**Background**

A brand of radio-controlled model equipment needs a standard-size digital servo for the swashplates of model helicopters. The servo works all through a flight, so pilots notice weak holding, slow response and play. A contract maker of small mouldings and fine gears will build 20,000 a year. It can't grind bores under 3 mm, and its moulded seats hold position only within a 0.12 mm zone.

**Goals**

- Stall torque of 1.35 N·m at 7.4 V, a link pull of 13.8 kg on a 10 mm arm; 0.34 N·m held for long periods.
- 60 degrees in 0.09 s at 7.4 V, unloaded.
- Commanded travel of 60 degrees each way; no damage when driven at full torque to the end of its travel.
- Play at the horn of 0.5 degrees at most.
- Mass of 60 g at most, without the lead.
- A round horn with 1.6 mm link holes on arms of 7 to 9 mm, all usable at stall.
- Worn gears can be changed with a screwdriver.

**Constraints**

- Standard servo bay: body 40 x 20 mm in plan, and four 4.4 mm mounting holes, open to the ends, on 48.8 x 10 mm. Rubber mounts hold the tabs 1.5 mm off the frame. The tabs' undersides stand 28.6 mm above the base.
- Output axis 10 mm from the lead's end of the body. Futaba-pattern 25-tooth spline, 5.9 mm across, its top 43 mm above the base.
- Supply of 6.0 to 7.4 V; pulse or serial-bus commands on one signal wire; a lead of about 300 mm with a three-way J plug.
- Outdoor use from -10 to 45 °C, with steady vibration, dust and grass. No water rating is asked for.

**Design reasoning**

**A narrow window for the gear ratio**

A coreless motor, 16 mm across and 17 mm long, fits the 20 mm body. It gives 13 mN·m at 3.4 A and 18,500 rpm free. Lead and bridge leave 3.1 A at stall, so 11.9 mN·m. With four meshes at 70% in all, 1.35 N·m needs at least 1,350 / (11.9 x 0.7) = 162 to 1. 60 degrees in 0.09 s is 111 rpm, which allows at most 18,500 / 111 = 167 to 1. The teeth 13:51, 12:52, 12:36 and 10:32 give 163 to 1.

A coreless rotor also suits constant reversals, because the output feels the rotor's inertia multiplied by 163 squared.

**Folding four meshes into 40 mm**

| Choice | Taken | Weighed against | Why that loses |
|---|---|---|---|
| Reduction | four meshes | three of 5.46 to 1 | on the 10.8 mm last centres the output wheel's pitch radius is 9.1 mm; the cover has 8.8 mm |
| Axes | gears share two fixed pins | one axis per stage, in a row | 3 x 9.6 + 10.8 = 39.6 mm from motor to output; the far wall is 28.9 mm away |
| Motor | upright under the second pin | lying | needs a crossed mesh at 18,500 rpm |
| Output support | two ball bearings | plain bores in resin | 390 N on 6 x 3.5 mm is 19 MPa, rubbing; the wear becomes play |
| Output gear | aluminium | hardened steel | about 1.5 cm³, so 7.6 g more: 62 g in all |

Three equal centre distances of 9.6 mm let the train run back and forth between a centre pin and a second pin above the motor. The motor axis is then 20.4 mm from the output.

The second pin has to stand over the motor pinion, so a bridge on the gear deck carries it. The second wheel is hat-shaped to cover that bridge. The third wheel passes over the output wheel with a 0.35 mm gap.

**What the link does to the output shaft**

All the horn's link holes are 8.3 mm out, where stall is 1,350 / 8.3 = 163 N. Holes at 7.4 mm would give the pilot a shorter arm too, but at 182 N a ball 3 mm above the disc would put 464 N on the upper bearing, which is rated for 440 N. The last mesh adds 1,350 / 7.52 = 180 N along the line of action. The bearing centres are 14.35 mm apart and the horn's top face is 11.75 mm above the upper one. In the worst direction for each:

- upper: 162.7 x 26.1 / 14.35 + 180 x 7.5 / 14.35 = 390 N, against a static rating of 440 N
- lower: 163 x 11.75 / 14.35 + 180 x 6.85 / 14.35 = 219 N, against 280 N

The shaft slides in both bearings with 0.15 mm of float, so closing the case doesn't load the balls. The mounting tabs belong to the top cover, and the larger load reaches them without crossing a seam.

A lug under the output wheel meets two blocks on the deck at 90 degrees each way. At stall the block in contact takes about 1,350 / 6.4 = 211 N on 3.5 mm², a pressure of 60 MPa. Standing alone, its foot would bend at 211 x 1.75 / 2.3 = 160 MPa, over the 110 MPa or so of moist resin; the wall it joins takes a share not yet known.

**Teeth, pins and the maker's limits**

Modules grow with the load: 0.3, 0.3, 0.4 and 0.5. The small pinions have positive profile shift, which keeps the hob from undercutting them.

This maker can't grind 2 mm bores after hardening. They are reamed to 2.03 mm beforehand, and that play absorbs the hardening scatter. Steel and brass teeth are thinned by 0.02 mm, the anodised output teeth by 0.025 mm and the acetal ones by 0.04 mm, to live with moulded centres and heat. This is bought with play at the horn.

The last mesh bends the centre pin by 180 x 6.5 x 5.9 / 12.4 = 557 N·mm, or 710 MPa on 2 mm; the third mesh brings it to about 800 MPa. Hardened needle rollers carry that, as they yield only above 1,500 MPa. Each pin end sits in a brass bush, which spreads the load into the resin.

Each compound gear is two pieces. The pinion is hobbed right through, and its turned-down teeth are pressed into a toothed hole in the wheel. In one piece the wheel would stop the hob.

**Pieces, materials and processes**

| Piece | Material | Process | What it asks of the shape |
|---|---|---|---|
| Top cover, middle case, bottom cover, horn | PA6-GF30 | injection moulding, two-plate moulds | draft, walls near 1.15 mm in the case, no side cores |
| First wheel | acetal (POM) | injection moulding | flat, gate away from the teeth |
| Three pinions, second and third wheels | 16MnCr5 | turned, hobbed, case-hardened | free run for the hob |
| Output gear | aluminium 7075-T6 | turned, hobbed, broached, milled, anodised | lug inside the root circle, neck below the spline |
| Motor pinion, pin bushes | brass C360 | turned; pinion hobbed, bushes knurled | simple bores |
| Grommet | NBR | rubber moulding | one straight way for the lead |
| Control board | FR4 | etched and reflowed | 0.8 mm thick, bears up against ledges |
| Label, board pads | PET, foam | die cutting | flat |

Motor, potentiometer, ball bearings, pins, screws and the lead with its plug are bought.

**Reading the output and wiring it**

A 5 kilohm potentiometer hangs under the deck on the output axis. Its shaft has flats 1.64 mm apart, pushed into a 1.60 mm slot in the output gear, so it follows without play. It turns through 220 degrees and the stops allow 180.

The board lies below it, pressed up against its ledges by two foam pads. Two wires run to the motor and three to the potentiometer. Their slack loops let the board be soldered on the bench and hang outside the case while the potentiometer is screwed in. The lead leaves through a grommet squeezed at the lower seam.

**Building it, and opening it again**

1. Press bushes and bearings into the middle case and the top cover.
2. Fit the motor, potentiometer, board and grommet from below, and solder the motor's wires to its tags.
3. Drop in the first gear 1.2 mm beside its place and slide it under the bridge. Add pins, second gear, output gear and third gear, all greased.
4. Lower the top cover. Two pegs 4.5 mm high enter their sockets before the centre pin, which needs only the last 3.4 mm, meets its bush.
5. Close the bottom cover and drive four 2 x 28 mm screws from below into the top cover. Fit label and horn.

For service, the horn and the four screws come off, the top cover lifts, and the first, second, third and output gears come out by hand, the first once the centre pin is drawn. The motor pinion stays, pressed on its shaft. Motor and horn screws have a locking patch against vibration.

**Against the brief**

| Target | Verdict |
|---|---|
| 1.35 N·m at stall | to be tested; 11.9 x 163 x 0.7 = 1.36 N·m leaves under 1% in hand if the gears reach 70%, and nothing for a warm winding, so a stronger motor has to be sought; the controller limits the torque with fresh grease |
| 0.34 N·m held | to be tested; about 0.7 A with fresh grease, or 0.7² x 2.2 ohm = 1.1 W in the winding |
| 60 degrees in 0.09 s | not shown; 0.088 s at free motor speed leaves only 2% for gear drag and the start from rest, which have to be worked out; a faster motor is likely to be needed |
| Travel and end stops | travel met, with 90 degrees each way to the stops; the blocks must be thickened, or the wall's share and the rotor's impact worked out, and then tested |
| Play of 0.5 degrees | missed: the teeth alone give about 0.46, and with pin and journal fits I estimate 1.0 |
| 60 g | met, 54 g, but to be checked again with the aluminium deck and plate below; 22 g of it is motor, bearings, potentiometer and plug |
| Horn holes usable at stall | one arm, of 8.3 mm, for the 7 to 9 mm asked, so the buyer has to say whether it will do, or the upper bearing must be stronger; the bearing's rating is met with the ball's centre up to (440 - 390) x 14.35 / 163 = 4.4 mm above the disc, missed with taller balls, so the height of the balls in use has to be checked, and the resin horn tested |
| Gears changed with a screwdriver | met for the first, second, third and output gears; missed for the motor pinion, which is pressed on the motor |
| Bay, mounts, axis, spline | met as drawn: body 40 x 20 mm, 4.4 mm holes on 48.8 x 10 mm, tabs at 28.6 mm, axis 10 mm from the end, 25 teeth on 5.9 mm, top at 43 mm; the 1.4 mm fillets under the tabs leave 0.1 mm of the 1.5 mm gap, so soft mounts that sink further let them touch the frame, and the fillets must shrink |
| Supply, commands, lead | supply and commands to be tested; lead missed, as it is drawn about 190 mm long and must grow to 300 mm; the plug is rated 3 A lasting and 5 A peak, against 3.1 A at stall, which also puts 21 W in the winding, so the controller must cut back a lasting stall |
| Temperature, vibration, dust | to be tested; the seam lips stop short of the motor end, and a 0.15 mm gap round the output shaft leads to an open bearing; both places need a seal |

Still open, of which the changes below should end the first:

- **Play.** It lies inside the control loop, because the potentiometer reads the output itself, but a pilot can still feel it. Closer teeth would bind in some servos, as this maker's moulded centres scatter.
- **Upper bearing.** It has 11% in hand, paid for with the pilot's shorter arm. A ball 3 mm above the disc adds 163 x 3 / 14.35 = 34 N and leaves under 4%.
- **Output wheel.** I estimate 900 to 1,060 MPa on its flanks at stall, the limit of the alloy. It is the wearing part, and the price of the mass target, so a steel wheel has to be weighed again with mass saved elsewhere, or the wear put to the buyer.
- **Third mesh.** Its hardened flanks see an estimated 1,400 MPa, close to the 1,500 MPa they endure. The tilt of the axes has to be reckoned in before release.

**Loose gears and a soldered motor**

The model that follows doesn't yet have these two changes. Each answers a missed target, so both hold up its release.

- **Gear centres and bores.** Pins and bearings must sit in machined aluminium, a deck with its bridge and a plate in the top cover, so that the teeth can close up, and an outside shop must hone the steel pinions' bores after hardening. Thinning and fits have to be worked out against 0.5 degrees and the added mass against 60 g, and the price will rise.
- **Motor wires.** A small plug in them, fit for 3.1 A, lets the motor and its pinion be changed as one with a screwdriver. Its room above the bottom cover has to be checked.

design.py (build123d, millimetres) builds the pieces and their assembly, and ends with product, the parts list, where each made piece names the folder of its shop programs. Its other words: bodies: what moves as one, the first standing still; joins: how the copies of a body hold; joints: a tree, each at 0 in the pose drawn; stops: copies that meet at the end of a range; couples: gears, screws, belts and cables; cables: drawn only; order: each copy with the way it comes from, and how far; show: about six seconds of the product at work; stands: false if it is held, hung or bolted down; mounted: what a wall, door or bench holds; part_of: the larger machine; yearly: how many are made in a year; spec: the ratings, loads, sizes and flows of such a product; drives: what moves each axis; tools: tool points with their payload; tolerances: datums, sizes and fits that matter, by piece. Part 1 of 2:

FILE: design.py
"""Standard-size digital helicopter servo: coreless motor, four spur meshes, output in two ball bearings, resin case."""
import functools
import math
from collections import namedtuple

from build123d import *


# Case. Heights are above the base; the lead leaves at +x.
case_l, case_w, case_h = 40, 20, 36.6
corner_r, wall, draft = 1.2, 1.15, 0.5
lower_seam, upper_seam, seam_chamfer = 2.8, 23.5, 0.2
lip_t, lip_h, lip_play = 0.8, 0.8, 0.1
peg_x, peg_pitch, peg_d, peg_h, peg_tip_d, peg_tip_h = -5.1, 16.4, 1.8, 4.5, 1, 2  # two pegs locate the top cover before the pins meet their bushes
socket_boss_d, socket_depth = 3.2, 9.5
peg_play, crush_ribs, crush_r, crush_h, crush_lead = 0.15, 4, 0.25, 1.7, 0.6  # each peg touches its socket by crush ribs, which take up the mouldings' scatter
screw_pitch_x, screw_pitch_y = 35, 15
screw_d, screw_l, screw_head, screw_head_z, screw_hole_d = 2, 28, (3.8, 1.66), 1.7, 2.2
pilot_d, pilot_depth = 1.6, 8.5
cover_pad_r, case_pad_r = 1.8, 2.15  # corner pads round the case screws
lead_in = 0.3
resin_slip, resin_press, metal_slip = 0.05, 0.03, 0.01  # fits, on the diameter
# The moulds are corrected to these bands at the seats that set the gears' centres
seat_position, bearing_seat_band, bush_seat_band, motor_seat_band = 0.12, (-0.09, 0.02), (-0.05, 0.03), (-0.04, 0.04)

# Gear train, 163 to 1. Thinning is taken off each tooth and topping off its tip
# The backlash takes up the scatter of the moulded centres; the acetal wheel swells with heat, and the output wheel grows by its anodising.
Teeth = namedtuple("Teeth", "module count shift thinning topping", defaults=[0])
shift, pressure_angle = 0.4, 20
metal_thinning, acetal_thinning, anodise_t = 0.02, 0.04, 0.005
motor_teeth, first_wheel_teeth = Teeth(0.3, 13, shift, metal_thinning), Teeth(0.3, 51, -shift, acetal_thinning)
first_pinion_teeth, second_wheel_teeth = Teeth(0.3, 12, shift, metal_thinning), Teeth(0.3, 52, -shift, metal_thinning)
second_pinion_teeth, third_wheel_teeth = Teeth(0.4, 12, shift, metal_thinning), Teeth(0.4, 36, -shift, metal_thinning)
# Both gears of the last mesh are shifted outward, which thickens the aluminium roots and flattens the flanks
third_pinion_teeth, output_teeth = Teeth(0.5, 10, 0.5, metal_thinning, 0.03), Teeth(0.5, 32, 0.16, metal_thinning + anodise_t, 0.03)


def tip_d(teeth):
    return round(teeth.module * (teeth.count + 2 + 2 * teeth.shift) - 2 * teeth.topping, 2)


def root_d(teeth):
    return round(teeth.module * (teeth.count - 2.5 + 2 * teeth.shift), 2)


def centres(pinion, wheel):
    """The centre distance of two gears with their profile shifts."""
    alpha, count = math.radians(pressure_angle), pinion.count + wheel.count
    involute, working = math.tan(alpha) - alpha + 2 * math.tan(alpha) * (pinion.shift + wheel.shift) / count, alpha
    for _ in range(6):
        working -= (math.tan(working) - working - involute) / math.tan(working) ** 2
    return round(pinion.module * count / 2 * math.cos(alpha) / math.cos(working), 2)


# Axes
output_x = 10
centre_x = output_x - centres(third_pinion_teeth, output_teeth)
motor_x = centre_x - centres(motor_teeth, first_wheel_teeth)
travel = 90

# Top cover
shoulder_z, shoulder_r, crest_r = 36.2, 0.6, 4
slope_x, slope_end_z = -1.5, 33.1
bevel_x, bevel_end_z = 16.3, 34
pad_w, pad_r, pad_foot_z, pad_flare, pad_edge_r = 17.2, 0.8, 33.4, 0.45, 0.25
label_pad_x, label_pad_foot_x = (-13.9, -1.3), (-15.6, -1)
boss_pad_x, boss_pad_foot_x = (-0.1, 17.6), (-0.4, 19.2)
pip_r, channel_r = 1.9, 3
boss_foot_d, boss_top_d, boss_h, boss_r, shaft_hole_d = 13.3, 9.7, 2.3, 0.5, 6.3
label_l, label_w, label_r, label_t = 10.6, 15.6, 0.5, 0.2
label_x, label_sink, label_margin = -7.9, 0.1, 0.1
tab_span, tab_w, tab_t, tab_z, tab_r = 54.6, 17.6, 2.2, 28.6, 0.6
tab_fillet_above, tab_fillet_below = 0.8, 1.4
rib_l, rib_w, rib_h, rib_root_r = 4.9, 1.5, 1.2, 0.45
mount_pitch_x, mount_pitch_y, mount_d, mount_gap = 48.8, 10, 4.4, 2.8  # standard-size servo bay, for rubber mounts
ceiling_z, boss_core_z, boss_tie_w = 35.1, 37.8, 4

# Middle case: the gear deck lies sunk below the seam
deck_top, deck_t, web_t, motor_z = 21.4, 1.5, 1, 19.2
deck_z = deck_top - deck_t
pocket_d, pocket_z, bay_x = 16.4, 5, -5
bridge_d, bridge_z, bridge_roof_z = 7.6, 24.6, 23.3
stop_t, stop_y = 2.2, 5.6  # the two blocks that end the output's travel
ledge_xs, ledge_y = (1, 13.4), 7.5
wheel_room, first_slide = 0.25, 1.2  # room round the wheels; the first gear drops in beside its place and slides under the bridge

# Bottom cover
floor_t, floor_chamfer, head_recess_r = 1.2, 0.8, 2.4
prop_t, prop_pitch, flange_room_w = 0.9, 13.2, 7.2  # props under the board, room for the grommet
foam_l, foam_w, foam_r, foam_t, foam_squeeze = 4, 3, 0.5, 2, 0.6  # pads that press the board on its ledges

# Pins, with a brass bush at each end
pin_d, pin_slip, run_d = 2, 0.005, 2.03
centre_pin_l, second_pin_l, second_pin_z = 15.8, 9.8, 24
bush_d, bush_l, bush_mouth, bush_boss_d, bush_proud, bush_press = 3.6, 1.8, 0.25, 5.6, 0.1, 0.04
lower_bush_z, upper_bush_z, bush_floor_t = deck_top + bush_proud - bush_l, 32.1, 0.8
pin_post_z = second_pin_z + bush_l - bush_proud

# Each steel pinion's turned-down teeth are pressed into a toothed hole in its wheel
end_float, hub_proud, hub_press, acetal_press, edge_break = 0.05, 0.1, 0.015, 0.03, 0.1
motor_pinion_l, motor_pinion_z = 1.8, 21.3
first_wheel_t, first_pinion_l, first_spigot_d = 1.3, 3, 3.8
first_chamfer = 0.3  # keeps the first pinion's tooth ends clear of the output wheel when the gear floats up
second_wheel_t, second_pinion_l, second_spigot_d = 1.2, 6.15, 5
hat_d, hat_bore_d, hat_h, crown_t = 10, 8.2, 4.8, 2
third_wheel_t, third_pinion_l, third_spigot_d = 2, 7.45, 5.4
first_z = lower_bush_z + bush_l + end_float
second_z = second_pin_z + bush_l + end_float
third_z = first_z + first_pinion_l + end_float

# Output gear, between a bearing in the cover and one in the deck (bore, outside, width)
# At stall, 163 N on the horn and the tooth force put at most 390 N on the upper one and 219 N on the lower; their static ratings are 440 and 280 N.
upper_bearing, lower_bearing = (6, 13, 3.5), (5, 11, 3)
upper_bearing_z, lower_bearing_top = upper_bush_z + bush_proud, deck_top - lead_in
lower_bearing_z = lower_bearing_top - lower_bearing[2]
output_z, output_wheel_t, upper_shaft_d, lower_shaft_d = third_z, 5, 6.4, 5.6
output_float, journal_lead = 0.15, 0.2  # the shaft slides in both bearings, so that neither fitting it nor closing the case loads the balls
output_foot_z = lower_bearing_z - journal_lead
relief_h, relief_step = 0.3, 0.5  # frees the ring that a shoulder must not touch
lug_w, lug_r, lug_h, lug_root_r = 3, 7.3, 2.6, 3.5  # the travel stop, cut from the solid under the wheel
slot_l, slot_w, slot_depth, slot_place = 3.6, 1.6, 2.2, 0.015  # drives the potentiometer
horn_screw_d, horn_screw_pitch, horn_screw_l, horn_tap_depth, horn_drill_d, horn_drill_depth = 3, 0.5, 6, 5.8, 2.5, 7

# Futaba 25T output spline: straight V flanks, which run out into a neck
spline_d, spline_root_d, spline_count, spline_land = 5.9, 5.36, 25, 0.08
spline_top_z, spline_l, spline_chamfer, neck_d, neck_l = 43, 3.7, 0.4, 5.3, 0.7

# Horn
horn_d, horn_t, horn_r, horn_top_z, hub_d, hub_z = 21, 2, 0.3, 45.7, 9.4, 39.2
collar_d, collar_h, well_d, horn_seat_z = 7.3, 0.6, 5.9, 44.3
link_hole_d, hole_groups, link_hole_r, link_hole_angle = 1.6, 4, 8.3, 25  # a shorter arm would overload the upper bearing
gussets, gusset_r, gusset_t, moat_d, moat_depth = 8, 4.9, 0.5, 9.4, 0.4
horn_head_d, horn_head_h = 5.3, 1.8

motor_d, motor_l, motor_boss_d, motor_boss_h, motor_knurl_d = 16, 17, 5.5, 1.2, 2.04
brush_cap_d, brush_cap_h, rear_boss_h = 13.6, 0.8, 0.6
motor_screw_d, motor_screw_l, motor_screw_head, motor_screw_pitch, motor_tap_depth = 1.6, 5, (3.2, 1.3), 11, 3.4
motor_tag_x, motor_tag_y, motor_tag_h = 4.8, 3.5, 0.8

pot_l, pot_w, pot_h, pot_r, pot_ear_t, pot_ear_w, pot_ear_pitch = 11, 10, 5, 2.5, 1, 3.4, 13.6
pot_pilot_d, pot_pilot_h, pot_shaft_d, pot_tag_pitch, pot_tag_l = 6, 0.8, 2.5, 2, 1.2
pot_grip = 0.04  # the flats of its resin shaft are this much wider than the output gear's slot, so that it follows without play
pot_screw_d, pot_screw_l, pot_screw_head, pot_screw_pilot_d = 1.6, 5, (3.04, 1.33), 1.25
pot_z = lower_bearing_z - relief_h - web_t
pot_ear_z = pot_z - pot_h + pot_ear_t

# Board, about the output axis
board_x, board_w, board_t, board_z = (-10.5, 8.4), 17, 0.8, 8
board_notch, board_r = (5, 5), 1
foam_z = board_z + foam_squeeze - foam_t
lead_pad_x, motor_pad_x, motor_pad_y, pot_pad_x, pad_pitch = 3.4, -8.8, 4.5, -8.8, 2
lead_hole_d, wire_hole_d = 0.9, 0.7
lead_pads = [(lead_pad_x, k * pad_pitch) for k in (-1, 0, 1)]
pot_pads = [(pot_pad_x, k * pad_pitch) for k in (-1, 0, 1)]
motor_pads = [(motor_pad_x, k * motor_pad_y) for k in (-1, 1)]

# Grommet and lead
lead_z, core_d = 3.7, 1.2
notch_w, notch_h, flange_w, flange_h, flange_r = 5.2, 2.8, 6.8, 4, 0.6
neck_squeeze = 0.3  # the notch closes the rubber on the lead and so relieves the solder joints
outer_flange_t, inner_flange_t, sleeve_l = 1.2, 1, 5.1
sleeve_root, sleeve_tip, sleeve_r = (5.6, 3), (5.2, 2.7), 0.7  # the tip is slimmer, with a wall that still fills
plug_l, plug_w, plug_t, plug_pitch = 14, 7.8, 2.6, 2.54  # Futaba J receiver plug
coil_centre, coil_r, coil_step, coil_end_r = (15.5, 30), 17.5, 3.8, 5

ON_FLOOR = (Align.CENTER, Align.CENTER, Align.MIN)
HANGING = (Align.CENTER, Align.CENTER, Align.MAX)


def level(z):
    return Plane.XY.offset(z)


def polar(r, angle):
    return r * math.cos(angle), r * math.sin(angle)


def flank(teeth, outer_d=None, steps=4):
    """Radius and half the tooth's angle, up one involute flank."""
    module, count, x, thinning, _ = teeth
    alpha = math.radians(pressure_angle)
    base = module * count / 2 * math.cos(alpha)
    half = (math.pi / 2 + 2 * x * math.tan(alpha) - thinning / module) / count + math.tan(alpha) - alpha
    rolls = [math.sqrt(max((d / 2 / base) ** 2 - 1, 0)) for d in (root_d(teeth), outer_d or tip_d(teeth))]
    rolls = [rolls[0] + (rolls[1] - rolls[0]) * k / steps for k in range(steps + 1)]
    return [(base * math.hypot(1, t), half - t + math.atan(t)) for t in rolls]


@functools.cache
def gear_outline(teeth):
    """A spur gear with a tooth on +x."""
    side, root, pitch = flank(teeth), root_d(teeth) / 2, 2 * math.pi / teeth.count
    (foot, foot_half), (tip, tip_half) = side[0], side[-1]
    edges = []
    for at in (k * pitch for k in range(teeth.count)):
        for way in (-1, 1):
            edges.append(Edge.make_spline([Vector(polar(r, at + way * half)) for r, half in side]))
            if foot > root + 1e-3:
                edges.append(Edge.make_line(polar(root, at + way * foot_half), polar(foot, at + way * foot_half)))
        edges.append(Edge.make_three_point_arc(*(polar(tip, at + way * tip_half) for way in (-1, 0, 1))))
        edges.append(Edge.make_three_point_arc(*(polar(root, at + a) for a in (foot_half, pitch / 2, pitch - foot_half))))
    face = Face(Wire.combine(edges)[0])
    return face if face.normal_at().Z > 0 else -face


def hub_hole(teeth, spigot_d, press=hub_press):
    """Corners of the toothed hole that grips a pinion's spigot."""
    side = flank(teeth, spigot_d, steps=2)
    side = [(root_d(teeth) / 2, side[0][1]), *side[1:]]
    tooth = [(r, -half) for r, half in side] + side[::-1]
    return [polar(r - press / 2, 2 * math.pi * k / teeth.count + half) for k in range(teeth.count) for r, half in tooth]


def spline_groove(at=0):
    """Corners of one V groove of the output spline, about the direction at."""
    half, tip_land, root_land = math.pi / spline_count, spline_land / spline_d, spline_land / spline_root_d
    corners = [(spline_d, tip_land - half), (spline_root_d, -root_land), (spline_root_d, root_land), (spline_d, half - tip_land)]
    return [polar(d / 2, at + angle) for d, angle in corners]


def spline_outline():
    with BuildSketch() as outline:
        Polygon(*(corner for k in range(spline_count) for corner in spline_groove(2 * math.pi * k / spline_count)), align=None)
    return outline.sketch


def section(*corners):
    """Half of a round piece, as radius and height."""
    return Plane.XZ * Face(Wire.make_polygon([(r, z, 0) for r, z in corners]))


def span(xs, width, radius):
    """A rounded rectangle from one x to another."""
    with BuildSketch() as outline:
        with Locations((sum(xs) / 2, 0)):
            RectangleRounded(xs[1] - xs[0], width, radius)
    return outline.sketch


def corner_pads(radius):
    """Four fields that close round the case screws and run out past the corners."""
    with BuildSketch() as pads:
        with GridLocations(screw_pitch_x + 6, screw_pitch_y + 6, 2, 2):
            RectangleRounded(6 + 2 * radius, 6 + 2 * radius, radius)
    return pads.sketch


def room_outline(pad, inset=0):
    """The inside of the case walls at a seam."""
    with BuildSketch() as room:
        Rectangle(case_l - 2 * (wall + inset), case_w - 2 * (wall + inset))
        add(corner_pads(pad + inset), mode=Mode.SUBTRACT)
    return room.sketch


def make_lip(pad, gaps):
    """The lip that enters the next part of the case. It stops short of the motor's end; gaps are (x, y, length, width)."""
    inset = lip_play + lip_t
    with BuildPart() as lip:
        extrude(room_outline(pad, lip_play), lip_h)
        chamfer(lip.edges().group_by(Axis.Z)[-1], lead_in)
        with BuildSketch():
            add(room_outline(pad, inset))
            with Locations((motor_x, 0)):
                Circle(tip_d(second_wheel_teeth) / 2 + wheel_room)
                Rectangle(case_l / 2, case_w - 2 * (wall + inset), align=(Align.MAX, Align.CENTER))
            for x, y, length, width in gaps:
                with Locations((x, y)):
                    Rectangle(length, width)
        extrude(amount=lip_h, mode=Mode.SUBTRACT)
    return lip.part


def roof_line(drop=0):
    """All that lies above the cover's shoulders, seen from the side."""
    ends = case_l / 2 + 1
    slope = (shoulder_z - slope_end_z) / (case_l / 2 + slope_x)
    bevel = (shoulder_z - bevel_end_z) / (case_l / 2 - bevel_x)
    corners = [(-ends, slope_end_z - slope), (slope_x, shoulder_z), (bevel_x - drop / 3, shoulder_z), (ends - drop / 3, bevel_end_z - bevel), (ends, 2 * case_h), (-ends, 2 * case_h)]
    return section(*((x, z - drop) for x, z in corners))


def screw_places():
    return GridLocations(screw_pitch_x, screw_pitch_y, 2, 2)


def peg_places():
    return Locations((peg_x, -peg_pitch / 2), (peg_x, peg_pitch / 2))


def upright(x, y=0):
    return Axis((x, y, 0), (0, 0, 1))


def bush_seat(floor_z, mouth_z):
    way = math.copysign(1, mouth_z - floor_z)
    r = (bush_d - bush_press) / 2
    return section((0, floor_z), (r, floor_z), (r, mouth_z - way * 0.2), (r + 0.15, mouth_z), (0, mouth_z))


def make_cover_room():
    """The hollow of the top cover, with its bosses left standing."""
    with BuildPart() as room:
        extrude(level(upper_seam) * room_outline(cover_pad_r), case_h - upper_seam, taper=draft)
        extrude(roof_line(shoulder_z - ceiling_z), case_w, both=True, mode=Mode.SUBTRACT)
        # Hollow under the label pad
        loft([level(pad_foot_z - 1.4) * span((label_pad_foot_x[0] + 0.6, slope_x), pad_w - 1.6, pad_r),
              level(ceiling_z) * span((label_pad_x[0] + 0.5, slope_x), pad_w - 2.2, pad_r)])
        # Bosses for the bushes and the bearing, tied to each other and to the walls
        with BuildSketch(level(upper_bearing_z)):
            with Locations((centre_x, 0), (motor_x, 0)):
                Circle(bush_boss_d / 2)
            with Locations((motor_x - bush_boss_d / 2, 0), (centre_x + bush_boss_d / 2, 0)):
                Rectangle(bush_boss_d / 2, boss_tie_w)
            with Locations((motor_x - bush_boss_d / 2, 0)):
                Rectangle(case_l, web_t, align=(Align.MIN, Align.CENTER))
            with Locations((output_x, 0)):
                Circle(upper_bearing[1] / 2 + wall)
                Rectangle(web_t, case_w)
        extrude(amount=case_h - upper_bearing_z, mode=Mode.SUBTRACT)
        # Bosses for the pegs' sockets
        with BuildSketch(level(upper_seam)):
            with peg_places():
                Circle(socket_boss_d / 2)
        extrude(amount=case_h - upper_seam, taper=-draft, mode=Mode.SUBTRACT)
    return room.part


def make_tabs():
    """Both mounting tabs as one bar, with their ribs and their blends to the end walls."""
    tab_top, root_x = tab_z + tab_t, case_l / 2 - 0.06
    with BuildPart() as tabs:
        with BuildSketch(level(tab_z)):
            RectangleRounded(tab_span, tab_w, tab_r)
            with GridLocations(mount_pitch_x, mount_pitch_y, 2, 2):
                Circle(mount_d / 2, mode=Mode.SUBTRACT)
            with GridLocations(tab_span, mount_pitch_y, 2, 2):
                Rectangle(tab_span - mount_pitch_x, mount_gap, mode=Mode.SUBTRACT)
        extrude(amount=tab_t)
        with BuildSketch(level(tab_top)):
            SlotOverall(case_l + 2 * rib_l, rib_w)
        extrude(amount=rib_h)
        for z, r, way, width in ((tab_top, tab_fillet_above, 1, tab_w), (tab_z, tab_fillet_below, -1, tab_w), (tab_top + rib_h, rib_root_r, 1, rib_w)):
            with BuildSketch(Plane.XZ):
                with Locations((0, z + way * r / 2)):
                    Rectangle(2 * (root_x + r), r)
                with Locations((root_x + r, z + way * r), (-root_x - r, z + way * r)):
                    Circle(r, mode=Mode.SUBTRACT)
            extrude(amount=width / 2, both=True)
    return tabs.part


@functools.cache
def make_top_cover():
    room, tabs = make_cover_room(), make_tabs()
    tab_top, seat_r, seat_top = tab_z + tab_t, (upper_bearing[1] - resin_press) / 2, upper_bearing_z + upper_bearing[2]
    with BuildPart() as cover:
        # Shell, drafted both ways from the tabs
        waist = level(tab_z) * span((-case_l / 2, case_l / 2), case_w, corner_r)
        extrude(waist, case_h - tab_z, taper=draft)
        extrude(waist, upper_seam - tab_z, taper=draft)
        extrude(roof_line(), case_w, both=True, mode=Mode.SUBTRACT)
        fillet(cover.edges().filter_by(lambda e: e.bounding_box().min.Z > tab_top and e.bounding_box().size.X < 0.01 and abs(e.center().X) < case_l / 2 - 2), crest_r)
        fillet(cover.edges().filter_by(lambda e: e.bounding_box().min.Z > tab_top and (abs(e.center().Y) > 1 or abs(e.center().X) > case_l / 2 - 1)), shoulder_r)
        chamfer(cover.edges().group_by(Axis.Z)[0], seam_chamfer)
        # Pads for the label and round the boss, with the channel and pip between them
        for top, foot in ((label_pad_x, label_pad_foot_x), (boss_pad_x, boss_pad_foot_x)):
            loft([level(pad_foot_z) * span(foot, pad_w + 2 * pad_flare, pad_r), level(case_h) * span(top, pad_w, pad_r)])
        with BuildSketch(level(shoulder_z)):
            with Locations((centre_x, 0)):
                Circle(channel_r)
            with Locations((label_pad_foot_x[1], 0)):
                Rectangle(case_w, case_w, align=(Align.MAX, Align.CENTER), mode=Mode.SUBTRACT)
        extrude(amount=1, mode=Mode.SUBTRACT)
        with Locations((centre_x, 0, ceiling_z)):
            Cylinder(pip_r, case_h - ceiling_z, align=ON_FLOOR)
        fillet(cover.edges().group_by(Axis.Z)[-1], pad_edge_r)
        with BuildSketch(level(case_h)):
            with Locations((label_x, 0)):
                RectangleRounded(label_l + 2 * label_margin, label_w + 2 * label_margin, label_r - label_margin)
        extrude(amount=-label_sink, mode=Mode.SUBTRACT)
        with Locations((output_x, 0, case_h)):
            Cone(boss_foot_d / 2, boss_top_d / 2, boss_h, align=ON_FLOOR)
        fillet(cover.edges().group_by(Axis.Z)[-1], boss_r)
        add(tabs)
        # Inside
        add(room, mode=Mode.SUBTRACT)
        relief_r, hole_r = seat_r - relief_step, shaft_hole_d / 2
        seat = section((0, upper_bearing_z), (seat_r + 0.2, upper_bearing_z), (seat_r, upper_bearing_z + lead_in), (seat_r, seat_top), (relief_r, seat_top),
                       (hole_r + web_t, boss_core_z), (hole_r + lead_in, boss_core_z), (hole_r, boss_core_z + lead_in), (hole_r, case_h + boss_h), (0, case_h + boss_h))
        revolve(Pos(output_x, 0) * seat, upright(output_x), mode=Mode.SUBTRACT)
        # The centre pin passes right through its bush; the second pin ends under a shoulder
        for x, core_r, core_top in ((centre_x, pin_d / 2 + 0.1, lower_bush_z + centre_pin_l + 0.1), (motor_x, pin_d / 2 - 0.3, ceiling_z)):
            revolve(Pos(x, 0) * bush_seat(upper_bush_z + bush_l, upper_bearing_z), upright(x), mode=Mode.SUBTRACT)
            with Locations((x, 0, upper_bearing_z)):
                Cylinder(core_r, core_top - upper_bearing_z, align=ON_FLOOR, mode=Mode.SUBTRACT)
        socket_r, land_z = peg_d / 2, upper_seam + peg_h - peg_tip_h
        socket = section((0, upper_seam), (socket_r + 0.15, upper_seam), (socket_r, upper_seam + lead_in), (socket_r, land_z),
                         (socket_r - 0.1, upper_seam + socket_depth), (0, upper_seam + socket_depth))
        for y in (-peg_pitch / 2, peg_pitch / 2):
            revolve(Pos(peg_x, y) * socket, upright(peg_x, y), mode=Mode.SUBTRACT)
        with Locations((0, 0, upper_seam)), screw_places():
            Cylinder(pilot_d / 2, pilot_depth, align=ON_FLOOR, mode=Mode.SUBTRACT)
            Cone(screw_hole_d / 2, pilot_d / 2, 2 * lead_in, align=ON_FLOOR, mode=Mode.SUBTRACT)
    return cover.part


def make_case_room():
    """The hollow of the middle case: motor pocket and electronics bay, with ledges and bosses left standing."""
    with BuildPart() as room:
        extrude(level(lower_seam) * room_outline(case_pad_r), deck_z - lower_seam, taper=draft)
        # Wall round the motor
        with BuildSketch(level(pocket_z)):
            with Locations((motor_x, 0)):
                Circle(pocket_d / 2 + web_t)
            with Locations((bay_x, 0)):
                Rectangle(case_l / 2, case_w, align=(Align.MAX, Align.CENTER))
        extrude(amount=deck_z - pocket_z, taper=-draft, mode=Mode.SUBTRACT)
        # Ledges for the board
        with BuildSketch(level(board_z + board_t)):
            with Locations(*((x, 0) for x in ledge_xs)), GridLocations(0, case_w / 2 + ledge_y, 1, 2):
                Rectangle(web_t, case_w / 2 - ledge_y)
        extrude(amount=deck_z - board_z, taper=-draft, mode=Mode.SUBTRACT)
        # Housing of the lower bearing, tied to the walls by a rib and by the bosses for the potentiometer's ears
        with BuildSketch(level(pot_z)):
            with Locations((output_x, 0)):
                Circle(lower_bearing[1] / 2 + wall)
                Rectangle(2 * (output_x - motor_x) - pocket_d, web_t)
        extrude(amount=pot_h, taper=-draft, mode=Mode.SUBTRACT)
        with BuildSketch(level(pot_ear_z)):
            with Locations((output_x, 0)), GridLocations(0, pot_ear_pitch + pot_ear_w, 1, 2):
                SlotCenterToCenter(pot_ear_w, pot_ear_w, rotation=90)
        extrude(amount=2 * pot_h, taper=-draft, mode=Mode.SUBTRACT)
        # Boss under the centre bush
        with Locations((centre_x, 0, lower_bush_z - bush_floor_t)):
            Cylinder(bush_boss_d / 2, 2 * deck_t, align=ON_FLOOR, mode=Mode.SUBTRACT)
        # Motor pocket
        with BuildSketch(level(pocket_z)):
            with Locations((motor_x, 0)):
                Circle(pocket_d / 2)
        extrude(amount=motor_z - pocket_z, taper=draft)
    return room.part


def make_well():
    """The room in which the first wheel drops, slides to its place and runs."""
    with BuildPart() as well:
        with BuildSketch(level(deck_top)):
            with Locations((centre_x + first_slide / 2, 0)):
                SlotCenterToCenter(first_slide, tip_d(first_wheel_teeth) + 2 * wheel_room)
        extrude(amount=pin_post_z - deck_top)
    return well.part


def make_pinion_room():
    """Centres the motor's boss and holds its pinion, under the bridge."""
    r = (motor_boss_d + resin_slip) / 2
    with BuildPart() as room:
        revolve(section((0, motor_z), (r + lead_in, motor_z), (r, motor_z + lead_in), (r, bridge_roof_z), (0, bridge_roof_z)), Axis.Z)
    return room.part


def make_bridge():
    """Stands over the motor pinion, open towards the first wheel. Its post overhangs that wheel, and so has a full wall round the second pin's bush."""
    well, foot_r, post_r = make_well(), bridge_d / 2, (motor_boss_d + resin_slip) / 2
    with BuildPart() as bridge:
        legs = section((0, deck_top), (foot_r, deck_top), (foot_r - 0.05, bridge_z - 0.4), (foot_r - 0.45, bridge_z), (0, bridge_z))
        revolve(Pos(motor_x, 0) * legs, upright(motor_x))
        add(well, mode=Mode.SUBTRACT)
        with Locations((motor_x, 0, bridge_roof_z)):
            Cone(post_r, post_r - 0.05, pin_post_z - bridge_roof_z, align=ON_FLOOR)
    return bridge.part


def make_peg():
    r = (peg_d - peg_play) / 2
    with BuildPart() as peg:
        revolve(section((0, 0), (r, 0), (r, peg_h - peg_tip_h), (peg_tip_d / 2, peg_h), (0, peg_h)), Axis.Z)
        with PolarLocations(peg_d / 2 - crush_r, crush_ribs, 45):
            Cylinder(crush_r, crush_h, align=ON_FLOOR)
            with Locations((0, 0, crush_h)):
                Cone(crush_r, crush_r / 2, crush_lead, align=ON_FLOOR)
    return peg.part


@functools.cache
def make_middle_case():
    room, bridge, well, pinion_room, peg = make_case_room(), make_bridge(), make_well(), make_pinion_room(), make_peg()
    lip = make_lip(cover_pad_r, [(peg_x, 0, socket_boss_d + 2 * wheel_room, case_w)])
    with BuildPart() as case:
        extrude(level(lower_seam) * span((-case_l / 2, case_l / 2), case_w, corner_r), upper_seam - lower_seam, taper=draft)
        chamfer(case.edges().group_by(Axis.Z)[0] + case.edges().group_by(Axis.Z)[-1], seam_chamfer)
        with Locations((case_l / 2, 0, lead_z)):
            Box(4 * wall, notch_w, notch_h, mode=Mode.SUBTRACT)
        # Inside and gear deck
        add(room, mode=Mode.SUBTRACT)
        with BuildSketch(level(deck_top)):
            add(room_outline(cover_pad_r, lip_play + lip_t))
            with peg_places():
                Circle(socket_boss_d / 2, mode=Mode.SUBTRACT)
            with Locations((motor_x, 0)):
                Circle(tip_d(second_wheel_teeth) / 2 + wheel_room)
        extrude(amount=upper_seam - deck_top, mode=Mode.SUBTRACT)
        with Locations((0, 0, upper_seam)):
            add(lip)
        with Locations((0, 0, upper_seam)), peg_places():
            add(peg)
        # Travel stops
        stop_l = case_w / 2 - wall - lip_play - lead_in - stop_y
        with Locations((output_x - (lug_w + stop_t) / 2, 0, deck_top)), GridLocations(0, 2 * stop_y + stop_l, 1, 2):
            Box(stop_t, stop_l, upper_seam + lip_h - deck_top, align=ON_FLOOR)
        # Well of the first wheel, bridge and the seats of the bushes
        add(well, mode=Mode.SUBTRACT)
        add(bridge)
        for x, floor_z, mouth_z in ((centre_x, lower_bush_z, deck_top), (motor_x, second_pin_z, pin_post_z)):
            revolve(Pos(x, 0) * bush_seat(floor_z, mouth_z), upright(x), mode=Mode.SUBTRACT)
        with Locations((motor_x, 0, 0)):
            add(pinion_room, mode=Mode.SUBTRACT)
            with Locations((0, 0, motor_z)), GridLocations(0, motor_screw_pitch, 1, 2):
                Cylinder(motor_screw_d / 2 + 0.1, deck_top - motor_z, align=ON_FLOOR, mode=Mode.SUBTRACT)
        # Seat of the lower bearing, and under it that of the potentiometer
        seat_r, pilot_r, floor_z = (lower_bearing[1] - resin_press) / 2, (pot_pilot_d + resin_slip) / 2, lower_bearing_z - relief_h
        seat = section((0, deck_top), (seat_r + 0.2, deck_top), (seat_r, lower_bearing_top), (seat_r, lower_bearing_z), (seat_r - relief_step, lower_bearing_z),
                       (seat_r - relief_step, floor_z), (pilot_r, floor_z), (pilot_r, pot_z + lead_in), (pilot_r + lead_in, pot_z), (0, pot_z))
        revolve(Pos(output_x, 0) * seat, upright(output_x), mode=Mode.SUBTRACT)
        with Locations((output_x, 0, pot_ear_z)), GridLocations(0, pot_ear_pitch, 1, 2):
            Cylinder(pot_screw_pilot_d / 2, pot_screw_l - pot_ear_t + 0.6, align=ON_FLOOR, mode=Mode.SUBTRACT)
        with BuildSketch(level(upper_seam)):
            with screw_places():
                Circle(screw_hole_d / 2)
        extrude(amount=lower_seam - upper_seam, taper=-draft, mode=Mode.SUBTRACT)
    return case.part


@functools.cache
def make_bottom_cover():
    lip = make_lip(case_pad_r, [(case_l / 2, 0, 4 * wall + 2, flange_room_w)])
    with BuildPart() as cover:
        extrude(level(lower_seam) * span((-case_l / 2, case_l / 2), case_w, corner_r), -lower_seam, taper=2 * draft)
        chamfer(cover.edges().group_by(Axis.Z)[0], floor_chamfer)
        chamfer(cover.edges().group_by(Axis.Z)[-1], seam_chamfer)
        extrude(corner_pads(head_recess_r), screw_head_z, mode=Mode.SUBTRACT)
        with screw_places():
            Cylinder(screw_hole_d / 2, lower_seam, align=ON_FLOOR, mode=Mode.SUBTRACT)
        # Tray, lip and the props under the board
        with BuildSketch(level(floor_t)):
            add(room_outline(head_recess_r, lip_play + lip_t))
            with Locations((case_l / 2 - wall, 0)):
                Rectangle(2 * wall, flange_room_w, align=(Align.MAX, Align.CENTER))
        extrude(amount=lower_seam, mode=Mode.SUBTRACT)
        with Locations((0, 0, lower_seam)):
            add(lip)
        with BuildSketch(level(floor_t)):
            with Locations((output_x, 0)), GridLocations(0, prop_pitch, 1, 2):
                Rectangle(foam_l, prop_t)
                with GridLocations(foam_l - prop_t, 0, 2, 1):
                    Rectangle(prop_t, foam_w)
        extrude(amount=foam_z - floor_t, taper=draft)
        with Locations((case_l / 2, 0, lead_z)):
            Box(4 * wall, notch_w, notch_h, mode=Mode.SUBTRACT)
    return cover.part


def make_label():
    with BuildPart() as label:
        with BuildSketch():
            RectangleRounded(label_l, label_w, label_r)
        extrude(amount=label_t)
    return label.part


def make_board_pad():
    with BuildPart() as pad:
        with BuildSketch():
            RectangleRounded(foam_l, foam_w, foam_r)
        extrude(amount=foam_t)
    return pad.part


@functools.cache
def make_horn():
    top, seat = horn_top_z - hub_z, horn_seat_z - hub_z
    with BuildPart() as horn:
        revolve(section((0, 0), (hub_d / 2 - 0.1, 0), (hub_d / 2, top - horn_t), (horn_d / 2, top - horn_t), (horn_d / 2 - 0.03, top),
                        (collar_d / 2, top), (collar_d / 2 - 0.05, top + collar_h), (well_d / 2, top + collar_h), (well_d / 2 - 0.05, seat), (0, seat)), Axis.Z)
        foot, root, _, rim = horn.edges().filter_by(GeomType.CIRCLE).sort_by(SortBy.RADIUS)[-4:].sort_by(lambda e: (round(e.arc_center.Z, 2), e.radius))
        fillet([foot, rim, root], horn_r)
        # The collar stands in a shallow moat, which its gussets bridge
        moat_z = top - moat_depth
        revolve(section((collar_d / 2, top), (collar_d / 2 + 0.05, moat_z), (moat_d / 2 - 0.2, moat_z), (moat_d / 2, top)), Axis.Z, mode=Mode.SUBTRACT)
        gusset = section((collar_d / 2 - 0.2, moat_z), (gusset_r, moat_z), (gusset_r, top), (collar_d / 2 - 0.2, top + collar_h))
        for k in range(gussets):
            extrude(Rot(0, 0, 360 * k / gussets) * gusset, gusset_t / 2, both=True)
        for angle in (-link_hole_angle, 0, link_hole_angle):
            with Locations((0, 0, top)), PolarLocations(link_hole_r, hole_groups, angle):
                Cylinder(link_hole_d / 2, horn_t, align=HANGING, mode=Mode.SUBTRACT)
        # Socket for the Futaba 25T spline
        extrude(spline_outline(), spline_top_z - hub_z, mode=Mode.SUBTRACT)
        Cone(spline_d / 2 + 0.1, spline_root_d / 2 - 0.1, 0.45, align=ON_FLOOR, mode=Mode.SUBTRACT)
        Cylinder(horn_screw_d / 2 + 0.1, top, align=ON_FLOOR, mode=Mode.SUBTRACT)
    return horn.part


def make_grommet():
    """Lies along x, the outside of the case wall at x = 0."""
    across = lambda x: Plane.YZ.offset(x)
    with BuildPart() as grommet:
        for x, length in ((0, outer_flange_t), (-wall - inner_flange_t, inner_flange_t)):
            with BuildSketch(across(x)):
                RectangleRounded(flange_w, flange_h, flange_r)
            extrude(amount=length)
        fillet(grommet.edges().group_by(Axis.X)[-1], flange_r / 2)
        with BuildSketch(across(-wall)):
            Rectangle(notch_w + neck_squeeze, notch_h + neck_squeeze)
        extrude(amount=wall)
        for x, size in ((outer_flange_t, sleeve_root), (outer_flange_t + sleeve_l, sleeve_tip)):
            with BuildSketch(across(x)):
                RectangleRounded(*size, sleeve_r)
        loft()
        with BuildSketch(across(0)):
            SlotOverall(3 * core_d, core_d)
        extrude(amount=2 * sleeve_l, both=True, mode=Mode.SUBTRACT)
    return grommet.part


def bored(d, length, mouth=edge_break):
    """A through bore with both mouths broken."""
    r = d / 2
    return section((0, 0), (r + mouth, 0), (r, mouth), (r, length - mouth), (r + mouth, length), (0, length))


def stepped_pinion(teeth, length, spigot_d, spigot_l, spigot_up=False):
    """A pinion whose teeth are turned down at one end to enter its wheel."""
    r, tip = spigot_d / 2, tip_d(teeth)
    waste = [(r - edge_break, 0), (tip, 0), (tip, spigot_l), (r, spigot_l), (r, edge_break)]
    with BuildPart() as pinion:
        extrude(gear_outline(teeth), length)
        revolve(section(*((x, length - z if spigot_up else z) for x, z in waste)), Axis.Z, mode=Mode.SUBTRACT)
        revolve(bored(run_d, length), Axis.Z, mode=Mode.SUBTRACT)
    return pinion.part


def flat_wheel(teeth, thickness, pinion_teeth, spigot_d, press=hub_press):
    with BuildPart() as wheel:
        with BuildSketch():
            add(gear_outline(teeth))
            Polygon(*hub_hole(pinion_teeth, spigot_d, press), align=None, mode=Mode.SUBTRACT)
        extrude(amount=thickness)
    return wheel.part


def make_motor_pinion():
    with BuildPart() as pinion:
        extrude(gear_outline(motor_teeth), motor_pinion_l)
        revolve(bored(pin_d, motor_pinion_l), Axis.Z, mode=Mode.SUBTRACT)
    return pinion.part


def make_first_wheel():
    return flat_wheel(first_wheel_teeth, first_wheel_t, first_pinion_teeth, first_spigot_d, acetal_press)


def make_first_pinion():
    blank, r, top = stepped_pinion(first_pinion_teeth, first_pinion_l, first_spigot_d, first_wheel_t + hub_proud), tip_d(first_pinion_teeth) / 2, first_pinion_l
    with BuildPart() as pinion:
        add(blank)
        revolve(section((r - first_chamfer, top), (r + 1, top), (r + 1, top - first_chamfer - 1)), Axis.Z, mode=Mode.SUBTRACT)
    return pinion.part


def make_second_wheel():
    """Hat-shaped, to clear the post over the motor pinion."""
    with BuildPart() as wheel:
        extrude(gear_outline(second_wheel_teeth), second_wheel_t)
        Cylinder(hat_d / 2, hat_h, align=ON_FLOOR)
        chamfer(wheel.edges().group_by(Axis.Z)[-1], lead_in)
        Cylinder(hat_bore_d / 2, hat_h - crown_t, align=ON_FLOOR, mode=Mode.SUBTRACT)
        with BuildSketch():
            Polygon(*hub_hole(second_pinion_teeth, second_spigot_d), align=None)
        extrude(amount=hat_h, mode=Mode.SUBTRACT)
    return wheel.part


def make_second_pinion():
    return stepped_pinion(second_pinion_teeth, second_pinion_l, second_spigot_d, crown_t + hub_proud)


def make_third_wheel():
    return flat_wheel(third_wheel_teeth, third_wheel_t, third_pinion_teeth, third_spigot_d)


def make_third_pinion():
    return stepped_pinion(third_pinion_teeth, third_pinion_l, third_spigot_d, third_wheel_t + hub_proud, spigot_up=True)


def make_lug():
    """The travel stop on +x, blended into the shaft, hanging from z = 0."""
    with BuildPart() as lug:
        with BuildSketch() as outline:
            Circle(lower_shaft_d / 2)
            Rectangle(2 * lug_r, lug_w, align=(Align.MIN, Align.CENTER))
            fillet(outline.vertices().filter_by(lambda v: 0 < v.X < lug_r), lug_root_r)
            Circle(lug_r, mode=Mode.INTERSECT)
        extrude(amount=-lug_h)
    return lug.part


def make_output_gear():
    """The underside of the wheel is at z = 0."""
    lug, spline_r = make_lug(), spline_d / 2
    foot, lower_shoulder, upper_shoulder, top = (z - output_z for z in (output_foot_z, lower_bearing_top, upper_bearing_z - output_float, spline_top_z))
    lower_r, upper_r, neck = (lower_bearing[0] - metal_slip) / 2, (upper_bearing[0] - metal_slip) / 2, top - spline_l - neck_l
    with BuildPart() as gear:
        revolve(section((0, foot), (lower_r - journal_lead, foot), (lower_r, foot + journal_lead), (lower_r, lower_shoulder), (lower_shaft_d / 2, lower_shoulder),
                        (lower_shaft_d / 2, 0), (upper_shaft_d / 2, 0), (upper_shaft_d / 2, upper_shoulder), (upper_r, upper_shoulder), (upper_r, neck - lead_in),
                        (spline_r, neck), (neck_d / 2, neck), (neck_d / 2, top - spline_l), (0, top - spline_l)), Axis.Z)
        extrude(gear_outline(output_teeth), output_wheel_t)
        add(lug)
        extrude(level(top - spline_l) * spline_outline(), spline_l)
        revolve(section((spline_r - spline_chamfer, top), (spline_r + 1, top), (spline_r + 1, top - spline_chamfer - 1)), Axis.Z, mode=Mode.SUBTRACT)
        # Slot for the potentiometer, with a lead-in, and the hole for the horn screw
        with BuildSketch(level(foot)):
            SlotOverall(slot_l, slot_w)
        extrude(amount=slot_depth, mode=Mode.SUBTRACT)
        chamfer(gear.faces().sort_by(Axis.Z)[0].inner_wires()[0].edges(), lead_in)
        revolve(section((0, top), (horn_screw_d / 2, top), (horn_screw_d / 2, top - horn_tap_depth), (horn_drill_d / 2, top - horn_tap_depth),
                        (horn_drill_d / 2, top - horn_drill_depth), (0, top - horn_drill_depth - 0.3 * horn_drill_d)), Axis.Z, mode=Mode.SUBTRACT)
    return gear.part


def make_bush():
    """Knurled outside, to hold in the resin."""
    with BuildPart() as bush:
        Cylinder(bush_d / 2, bush_l, align=ON_FLOOR)
        chamfer(bush.edges().filter_by(GeomType.CIRCLE), edge_break)
        revolve(bored(pin_d + pin_slip, bush_l, bush_mouth), Axis.Z, mode=Mode.SUBTRACT)
    return bush.part


def make_board():
    with BuildPart() as board:
        with BuildSketch() as outline:
            with Locations((sum(board_x) / 2, 0)):
                Rectangle(board_x[1] - board_x[0], board_w)
            with Locations((board_x[1], board_w / 2), (board_x[1], -board_w / 2)):
                Rectangle(2 * (board_x[1] - board_notch[0]), board_w - 2 * board_notch[1], mode=Mode.SUBTRACT)
            fillet(outline.vertices(), board_r)
            for holes, d in ((lead_pads, lead_hole_d), (motor_pads, lead_hole_d), (pot_pads, wire_hole_d)):
                with Locations(*holes):
                    Circle(d / 2, mode=Mode.SUBTRACT)
        extrude(amount=board_t)
    return board.part


# Bought parts

def make_pin(length):
    """A needle roller."""
    with BuildPart() as pin:
        Cylinder(pin_d / 2, length, align=ON_FLOOR)
        chamfer(pin.edges().filter_by(GeomType.CIRCLE), 0.15)
    return pin.part


def make_bearing_ring(size, outer):
    """The inner ring, or the outer ring with balls and cage as one solid"""
    bore, outside, width = size
    parting = bore + 0.3 * (outside - bore)
    with BuildPart() as ring:
        with BuildSketch():
            Circle((outside if outer else parting) / 2)
            Circle((parting + 0.1 if outer else bore) / 2, mode=Mode.SUBTRACT)
        extrude(amount=width)
        chamfer([e for e in ring.edges().filter_by(GeomType.CIRCLE) if abs(2 * e.radius - (outside if outer else bore)) < 0.01], edge_break)
        if outer:
            with Locations((0, 0, 0), (0, 0, width)):
                Cylinder(0.1 * bore + 0.4 * outside, 0.3, mode=Mode.SUBTRACT)
    return ring.part


def make_screw(d, length, head_d, head_h, pointed=False):
    """A cross-recessed screw; a thread-forming one has a point."""
    tip_r, tip_l = (0.2, 0.8 * d) if pointed else (0.38 * d, 0.12 * d)
    with BuildPart() as screw:
        Cylinder(head_d / 2, head_h, align=ON_FLOOR)
        fillet(screw.edges().group_by(Axis.Z)[-1], 0.45 * head_h)
        revolve(section((0, 0), (d / 2, 0), (d / 2, tip_l - length), (tip_r, -length), (0, -length)), Axis.Z)
        blade = section((-0.27 * head_d, head_h), (-0.08 * head_d, 0.25 * head_h), (0.08 * head_d, 0.25 * head_h), (0.27 * head_d, head_h))
        for angle in (45, 135):
            extrude(Rot(0, 0, angle) * blade, 0.06 * head_d, both=True, mode=Mode.SUBTRACT)
    return screw.part


def make_motor_case():
    with BuildPart() as motor:
        Cylinder(motor_d / 2, motor_l - brush_cap_h, align=HANGING)
        chamfer(motor.edges().filter_by(GeomType.CIRCLE), 0.4)
        Cylinder(brush_cap_d / 2, motor_l, align=HANGING)
        Cylinder(motor_boss_d / 2, motor_boss_h, align=ON_FLOOR)
        with Locations((0, 0, -motor_l)):
            Cylinder(motor_boss_d / 2, rear_boss_h, align=HANGING)
            with Locations((motor_tag_x, 0)), GridLocations(0, 2 * motor_tag_y, 1, 2):
                Box(0.4, 1.6, motor_tag_h, align=HANGING)
        with Locations((0, 0, 1 - motor_l)):
            Cylinder((pin_d + metal_slip) / 2, motor_l + motor_boss_h, align=ON_FLOOR, mode=Mode.SUBTRACT)
        with GridLocations(0, motor_screw_pitch, 1, 2):
            Cylinder(motor_screw_d / 2, motor_tap_depth, align=HANGING, mode=Mode.SUBTRACT)
    return motor.part


def make_motor_shaft():
    """Its end is knurled for the pinion."""
    with BuildPart() as shaft:
        with Locations((0, 0, 1.1 - motor_l)):
            Cylinder(pin_d / 2, motor_l - 1.1 + motor_pinion_z - motor_z, align=ON_FLOOR)
        with Locations((0, 0, motor_pinion_z - motor_z)):
            Cylinder(motor_knurl_d / 2, motor_pinion_l, align=ON_FLOOR)
        chamfer(shaft.edges().group_by(Axis.Z)[-1], edge_break)
    return shaft.part


def make_pot_case():
    with BuildPart() as pot:
        with BuildSketch(level(-pot_h)):
            RectangleRounded(pot_l, pot_w, pot_r)
        extrude(amount=pot_h)
        with BuildSketch(level(-pot_h)):
            SlotCenterToCenter(pot_ear_pitch, pot_ear_w, rotation=90)
            with GridLocations(0, pot_ear_pitch, 1, 2):
                Circle(pot_screw_d / 2 + 0.1, mode=Mode.SUBTRACT)
        extrude(amount=pot_ear_t)
        Cylinder(pot_pilot_d / 2, pot_pilot_h, align=ON_FLOOR)
        with Locations((-pot_l / 2, 0, pot_ear_t - pot_h)), GridLocations(0, pot_tag_pitch, 1, 3):
            Box(2 * pot_tag_l, 1, 0.3)
        with Locations((0, 0, pot_ear_t - pot_h)):
            Cylinder((pot_shaft_d + resin_slip) / 2, 2 * pot_h, align=ON_FLOOR, mode=Mode.SUBTRACT)
    return pot.part


def make_pot_shaft():
    foot, top = pot_ear_t - pot_h + 0.1, output_foot_z + slot_depth - 0.2 - pot_z
    with BuildPart() as shaft:
        with Locations((0, 0, foot)):
            Cylinder(pot_shaft_d / 2, top - foot, align=ON_FLOOR)
        with Locations((0, 0, top)), GridLocations(0, slot_w + pot_grip + pot_shaft_d, 1, 2):
            Box(2 * pot_shaft_d, pot_shaft_d, slot_depth, align=HANGING, mode=Mode.SUBTRACT)
        chamfer(shaft.edges().group_by(Axis.Z)[-1], lead_in)
    return shaft.part


def make_plug():
    """Lies along x, the wires entering at x = 0."""
    with BuildPart() as plug:
        Box(plug_l, plug_w, plug_t, align=(Align.MIN, Align.CENTER, Align.MIN))
        with Locations((plug_l, plug_w / 2, 0)):
            Box(0.6 * plug_l, 1, 0.8, align=(Align.MAX, Align.MIN, Align.MIN))
        with GridLocations(0, plug_pitch, 1, 3):
            with Locations((plug_l, 0, plug_t / 2)):
                Box(12, 0.9, 0.9, mode=Mode.SUBTRACT)
            with Locations((0, 0, plug_t / 2)):
                Box(2, 1.6, 1.6, mode=Mode.SUBTRACT)
            with Locations((0.6 * plug_l, 0, plug_t)):
                Box(3, 1.5, 0.8, mode=Mode.SUBTRACT)
    return plug.part


def meshed(angle, teeth, mate, toward):
    """The angle of a gear that meshes with one standing at angle; toward is the direction from that one to it."""
    return toward + 180 + (180 - teeth.count * (angle - toward)) / mate.count

third_angle = meshed(0, output_teeth, third_pinion_teeth, 180)
second_angle = meshed(third_angle, third_wheel_teeth, second_pinion_teeth, 180)
first_angle = meshed(second_angle, second_wheel_teeth, first_pinion_teeth, 0)
motor_angle = meshed(first_angle, first_wheel_teeth, motor_teeth, 180)
plug_at = (coil_centre[0] - coil_r + 1.5 * coil_step + coil_end_r, coil_centre[1] - coil_end_r, 0)

if __name__ == "__main__":
    bush, board_pad = make_bush(), make_board_pad()
    case_screw = make_screw(screw_d, screw_l, *screw_head, pointed=True)
    motor_screw = make_screw(motor_screw_d, motor_screw_l, *motor_screw_head)
    pot_screw = make_screw(pot_screw_d, pot_screw_l, *pot_screw_head, pointed=True)
    upside_down = Rot(180, 0, 0)
    assembly = Compound(children=[
        Location() * make_middle_case(),  # Middle case-1
        Location() * make_top_cover(),  # Top cover-1
        Location() * make_bottom_cover(),  # Bottom cover-1
        *[Pos(0, 0, screw_head_z) * place * upside_down * case_screw for place in screw_places()],  # Case screw
        Location((label_x, 0, case_h - label_sink)) * make_label(),  # Label-1
        Location((case_l / 2, 0, lead_z)) * make_grommet(),  # Grommet-1
        Location(plug_at) * make_plug(),  # Plug-1
        Location((output_x, 0, board_z)) * make_board(),  # Control board-1
        *[Pos(output_x, k * prop_pitch / 2, foam_z) * board_pad for k in (-1, 1)],  # Board pad
        Location((motor_x, 0, motor_z)) * make_motor_case(),  # Motor case-1
        Location((motor_x, 0, motor_z)) * make_motor_shaft(),  # Motor shaft-1
        *[Pos(motor_x, k * motor_screw_pitch / 2, deck_top) * motor_screw for k in (-1, 1)],  # Motor screw
        Location((output_x, 0, pot_z)) * make_pot_case(),  # Potentiometer case-1
        Location((output_x, 0, pot_z)) * make_pot_shaft(),  # Potentiometer shaft-1
        *[Pos(output_x, k * pot_ear_pitch / 2, pot_z - pot_h) * upside_down * pot_screw for k in (-1, 1)],  # Potentiometer screw
        *[Pos(x, 0, z) * bush for x, z in ((centre_x, lower_bush_z), (centre_x, upper_bush_z), (motor_x, upper_bush_z), (motor_x, second_pin_z))],  # Pin bush
        Location((centre_x, 0, lower_bush_z)) * make_pin(centre_pin_l),  # Centre pin-1
        Location((motor_x, 0, second_pin_z)) * make_pin(second_pin_l),  # Second pin-1
        Location((motor_x, 0, motor_pinion_z), motor_angle) * make_motor_pinion(),  # Motor pinion-1
        Location((centre_x, 0, first_z + hub_proud), first_angle) * make_first_wheel(),  # First wheel-1
        Location((centre_x, 0, first_z), first_angle) * make_first_pinion(),  # First pinion-1
        Location((motor_x, 0, second_z + hub_proud + crown_t - hat_h), second_angle) * make_second_wheel(),  # Second wheel-1
        Location((motor_x, 0, second_z), second_angle) * make_second_pinion(),  # Second pinion-1
        Location((centre_x, 0, third_z + third_pinion_l - hub_proud - third_wheel_t), third_angle) * make_third_wheel(),  # Third wheel-1
        Location((centre_x, 0, third_z), third_angle) * make_third_pinion(),  # Third pinion-1
        Location((output_x, 0, output_z)) * make_output_gear(),  # Output gear-1
        Location((output_x, 0, lower_bearing_z)) * make_bearing_ring(lower_bearing, False),  # Lower bearing inner ring-1
        Location((output_x, 0, lower_bearing_z)) * make_bearing_ring(lower_bearing, True),  # Lower bearing outer ring-1
        Location((output_x, 0, upper_bearing_z)) * make_bearing_ring(upper_bearing, False),  # Upper bearing inner ring-1
        Location((output_x, 0, upper_bearing_z)) * make_bearing_ring(upper_bearing, True),  # Upper bearing outer ring-1
        Location((output_x, 0, hub_z)) * make_horn(),  # Horn-1
        Location((output_x, 0, horn_seat_z)) * make_screw(horn_screw_d, horn_screw_l, horn_head_d, horn_head_h),  # Horn screw-1
    ])

UP, DOWN, OUT, BACK = [0, 0, 1], [0, 0, -1], [1, 0, 0], [-1, 0, 0]


def cable(d, finish, points):
    return {"d": d, "finish": finish, "through": [["case", list(at), list(way)] for at, way in points]}


def lead_core(k, finish):
    """From the board through the grommet, round the coil and into the plug."""
    side, (x, y) = k * core_d, coil_centre
    points = [((output_x + lead_pad_x, k * pad_pitch, board_z), DOWN), ((case_l / 2 - wall - inner_flange_t, side, lead_z), OUT),
              ((case_l / 2 + outer_flange_t + sleeve_l, side, lead_z), OUT), ((x + coil_r - side, 12, core_d), (0, 1, -0.1))]
    for quarter in range(7):
        angle = quarter * math.pi / 2
        dx, dy = polar(coil_r - coil_step * quarter / 4 - side, angle)
        points.append(((x + dx, y + dy, core_d / 2), (*polar(1, angle + math.pi / 2), 0)))
    points.append(((plug_at[0] + 1, plug_at[1] + k * plug_pitch, plug_t / 2), OUT))
    return cable(core_d, finish, points)


def motor_wire(side, finish):
    """From the board round a slack loop over the bottom cover to the tag on the other side; one wire's loop lies inside the other's."""
    x, turn_x, tag_z = output_x + motor_pad_x, 8.4 + side * 0.6, motor_z - motor_l - motor_tag_h / 2
    return cable(0.9, finish, [((x, side * motor_pad_y, board_z), DOWN), ((turn_x - 3.4, side * 3.6, 4.3), (1, -0.1 * side, -0.2)), ((turn_x, 0, 3.3), (0, -side, -0.2)),
                               ((turn_x - 3.4, -side * motor_tag_y, 2.2), (-1, 0, -0.2)), ((motor_x + motor_tag_x + 0.2, -side * motor_tag_y, tag_z - 0.05), BACK)])


def pot_wire(k, finish):
    """From the board round a slack loop beside the motor's wall to its tag; the three loops lie side by side."""
    pad_x, tag_x, tag_y, top = output_x + pot_pad_x, output_x - pot_l / 2 - pot_tag_l, k * pot_tag_pitch, pot_z - 0.5
    out_x, back_x, turn_y, out_r, back_r = pad_x - 0.85 * k, 0.3 - 0.8 * k, 4.7, 2.45, 1.9
    out_z, back_z, right, left = top - 2 * out_r, top - 2 * back_r, (0, 1, 0), (0, -1, 0)
    return cable(0.6, finish, [((pad_x, k * pad_pitch, board_z + board_t), UP), ((out_x, k * pad_pitch + 2.6, out_z), right),
                               ((out_x, turn_y, out_z), right), ((out_x, turn_y + out_r, top - out_r), UP), ((out_x, turn_y, top), left),
                               ((back_x, -turn_y, top), left), ((back_x, -turn_y - back_r, top - back_r), DOWN), ((back_x, -turn_y, back_z), right),
                               ((back_x, tag_y - 2.6, back_z), right), ((tag_x, tag_y, pot_ear_z), OUT)])


def hinge(name, x, z, **more):
    return {"name": name, "type": "hinge", "on": "case", "moves": name, "at": [x, 0, z], "axis": UP, **more}


def mesh(follows, drive, pinion, wheel, between):
    return {"follows": follows, "drive": drive, "ratio": -wheel.count / pinion.count, "between": between}


def put(*copies, way=UP, far=15):
    return {"put": list(copies), "from": way, "travel": far}


def first(*copies):
    return {"put": list(copies)}


def thread(male, d, pitch, x, y, depth):
    return {"male": male, "d": d, "pitch": pitch, "from": [x, y, 0], "to": [x, y, -depth]}


def seats(bearing, bearing_z, centre_z, second_z, *more):
    """The bands of one moulding's bearing seat, its two bush seats and more, from its seam and the centre pin."""
    seam, ring = [0, (case_w - wall) / 2, upper_seam], [output_x, (bearing[1] - resin_press) / 2, bearing_z + bearing[2] / 2]
    centre, second = ([x, (bush_d - bush_press) / 2, z + bush_l / 2] for x, z in ((centre_x, centre_z), (motor_x, second_z)))
    bands = ((ring, bearing_seat_band), (centre, bush_seat_band), (second, bush_seat_band), *more)
    return {"datums": [seam, centre, ring], "features": [{"at": at, "size": list(band), "position": seat_position} for at, band in bands]}


resin = {"material": "PA6-GF30", "finish": "#2e2e30 plastic"}
gear_steel = {"material": "case-hardening steel 16MnCr5", "finish": "steel"}
brass = {"material": "brass C360", "finish": "brass"}
motor = "coreless DC motor 1617, 7.4 V, 18500 rpm, 13 mNm and 3.4 A at stall, knurled shaft"
potentiometer = "servo potentiometer 5 kOhm, 11 mm, 220 degrees, flatted acetal shaft"
upper_ball_bearing = {"bought": "open ball bearing 618/6, 6x13x3.5, greased, 440 N static", "material": "bearing steel 100Cr6", "finish": "steel"}
lower_ball_bearing = {"bought": "open ball bearing 618/5, 5x11x3, greased, 280 N static", "material": "bearing steel 100Cr6", "finish": "steel"}

product = {
    "name": "Digital helicopter servo",
    "yearly": 20000,
    "pieces": {
        "Middle case": {"folder": "middle_case", **resin},
        "Top cover": {"folder": "top_cover", **resin},
        "Bottom cover": {"folder": "bottom_cover", **resin},
        "Horn": {"folder": "horn", "material": "PA6-GF30", "finish": "#141415 plastic"},
        "Label": {"folder": "label", "material": "PET", "finish": "#07100f plastic"},
        "Grommet": {"folder": "grommet", "material": "rubber NBR", "finish": "black rubber"},
        "Control board": {"folder": "control_board", "material": "FR4", "finish": "green"},
        "Board pad": {"folder": "board_pad", "material": "foam", "finish": "black rubber"},
        "Pin bush": {"folder": "pin_bush", **brass},
        "Motor pinion": {"folder": "motor_pinion", **brass},
        "First wheel": {"folder": "first_wheel", "material": "acetal (POM)", "finish": "white plastic"},
        "First pinion": {"folder": "first_pinion", **gear_steel},
        "Second wheel": {"folder": "second_wheel", **gear_steel},
        "Second pinion": {"folder": "second_pinion", **gear_steel},
        "Third wheel": {"folder": "third_wheel", **gear_steel},
        "Third pinion": {"folder": "third_pinion", **gear_steel},
        "Output gear": {"folder": "output_gear", "material": "aluminium 7075-T6", "finish": "aluminium"},
        "Case screw": {"bought": f"TAPPING {screw_d}x{screw_l}", "finish": "blackened steel"},
        # Motor screws and horn screw go in with a locking patch on the thread
        "Motor screw": {"bought": f"ISO7045 M{motor_screw_d}x{motor_screw_l}"},
        "Potentiometer screw": {"bought": f"TAPPING {pot_screw_d}x{pot_screw_l}"},
        "Horn screw": {"bought": "binding head screw M3x6, cross recess", "material": "steel", "finish": "blackened steel",
                       "threads": [thread(True, horn_screw_d, horn_screw_pitch, 0, 0, horn_screw_l)]},
        "Centre pin": {"bought": f"hardened needle roller DIN 5402 {pin_d}x{centre_pin_l}", "material": "bearing steel 100Cr6", "finish": "steel"},
        "Second pin": {"bought": f"hardened needle roller DIN 5402 {pin_d}x{second_pin_l}", "material": "bearing steel 100Cr6", "finish": "steel"},
        "Upper bearing inner ring": {**upper_ball_bearing, "grams": 0.5},
        "Upper bearing outer ring": {**upper_ball_bearing, "grams": 1.4},
        "Lower bearing inner ring": {**lower_ball_bearing, "grams": 0.3},
        "Lower bearing outer ring": {**lower_ball_bearing, "grams": 0.9},
        "Motor case": {"bought": motor, "material": "steel", "finish": "zinc steel", "grams": 17,
                       "threads": [thread(False, motor_screw_d, 0.35, 0, k * motor_screw_pitch / 2, motor_tap_depth) for k in (-1, 1)]},
        "Motor shaft": {"bought": motor, "material": "steel", "finish": "steel", "grams": 0.5},
        "Potentiometer case": {"bought": potentiometer, "material": "PBT-GF30", "finish": "#23407a plastic", "grams": 1.2},
        "Potentiometer shaft": {"bought": potentiometer, "material": "acetal (POM)", "finish": "black plastic", "grams": 0.05},
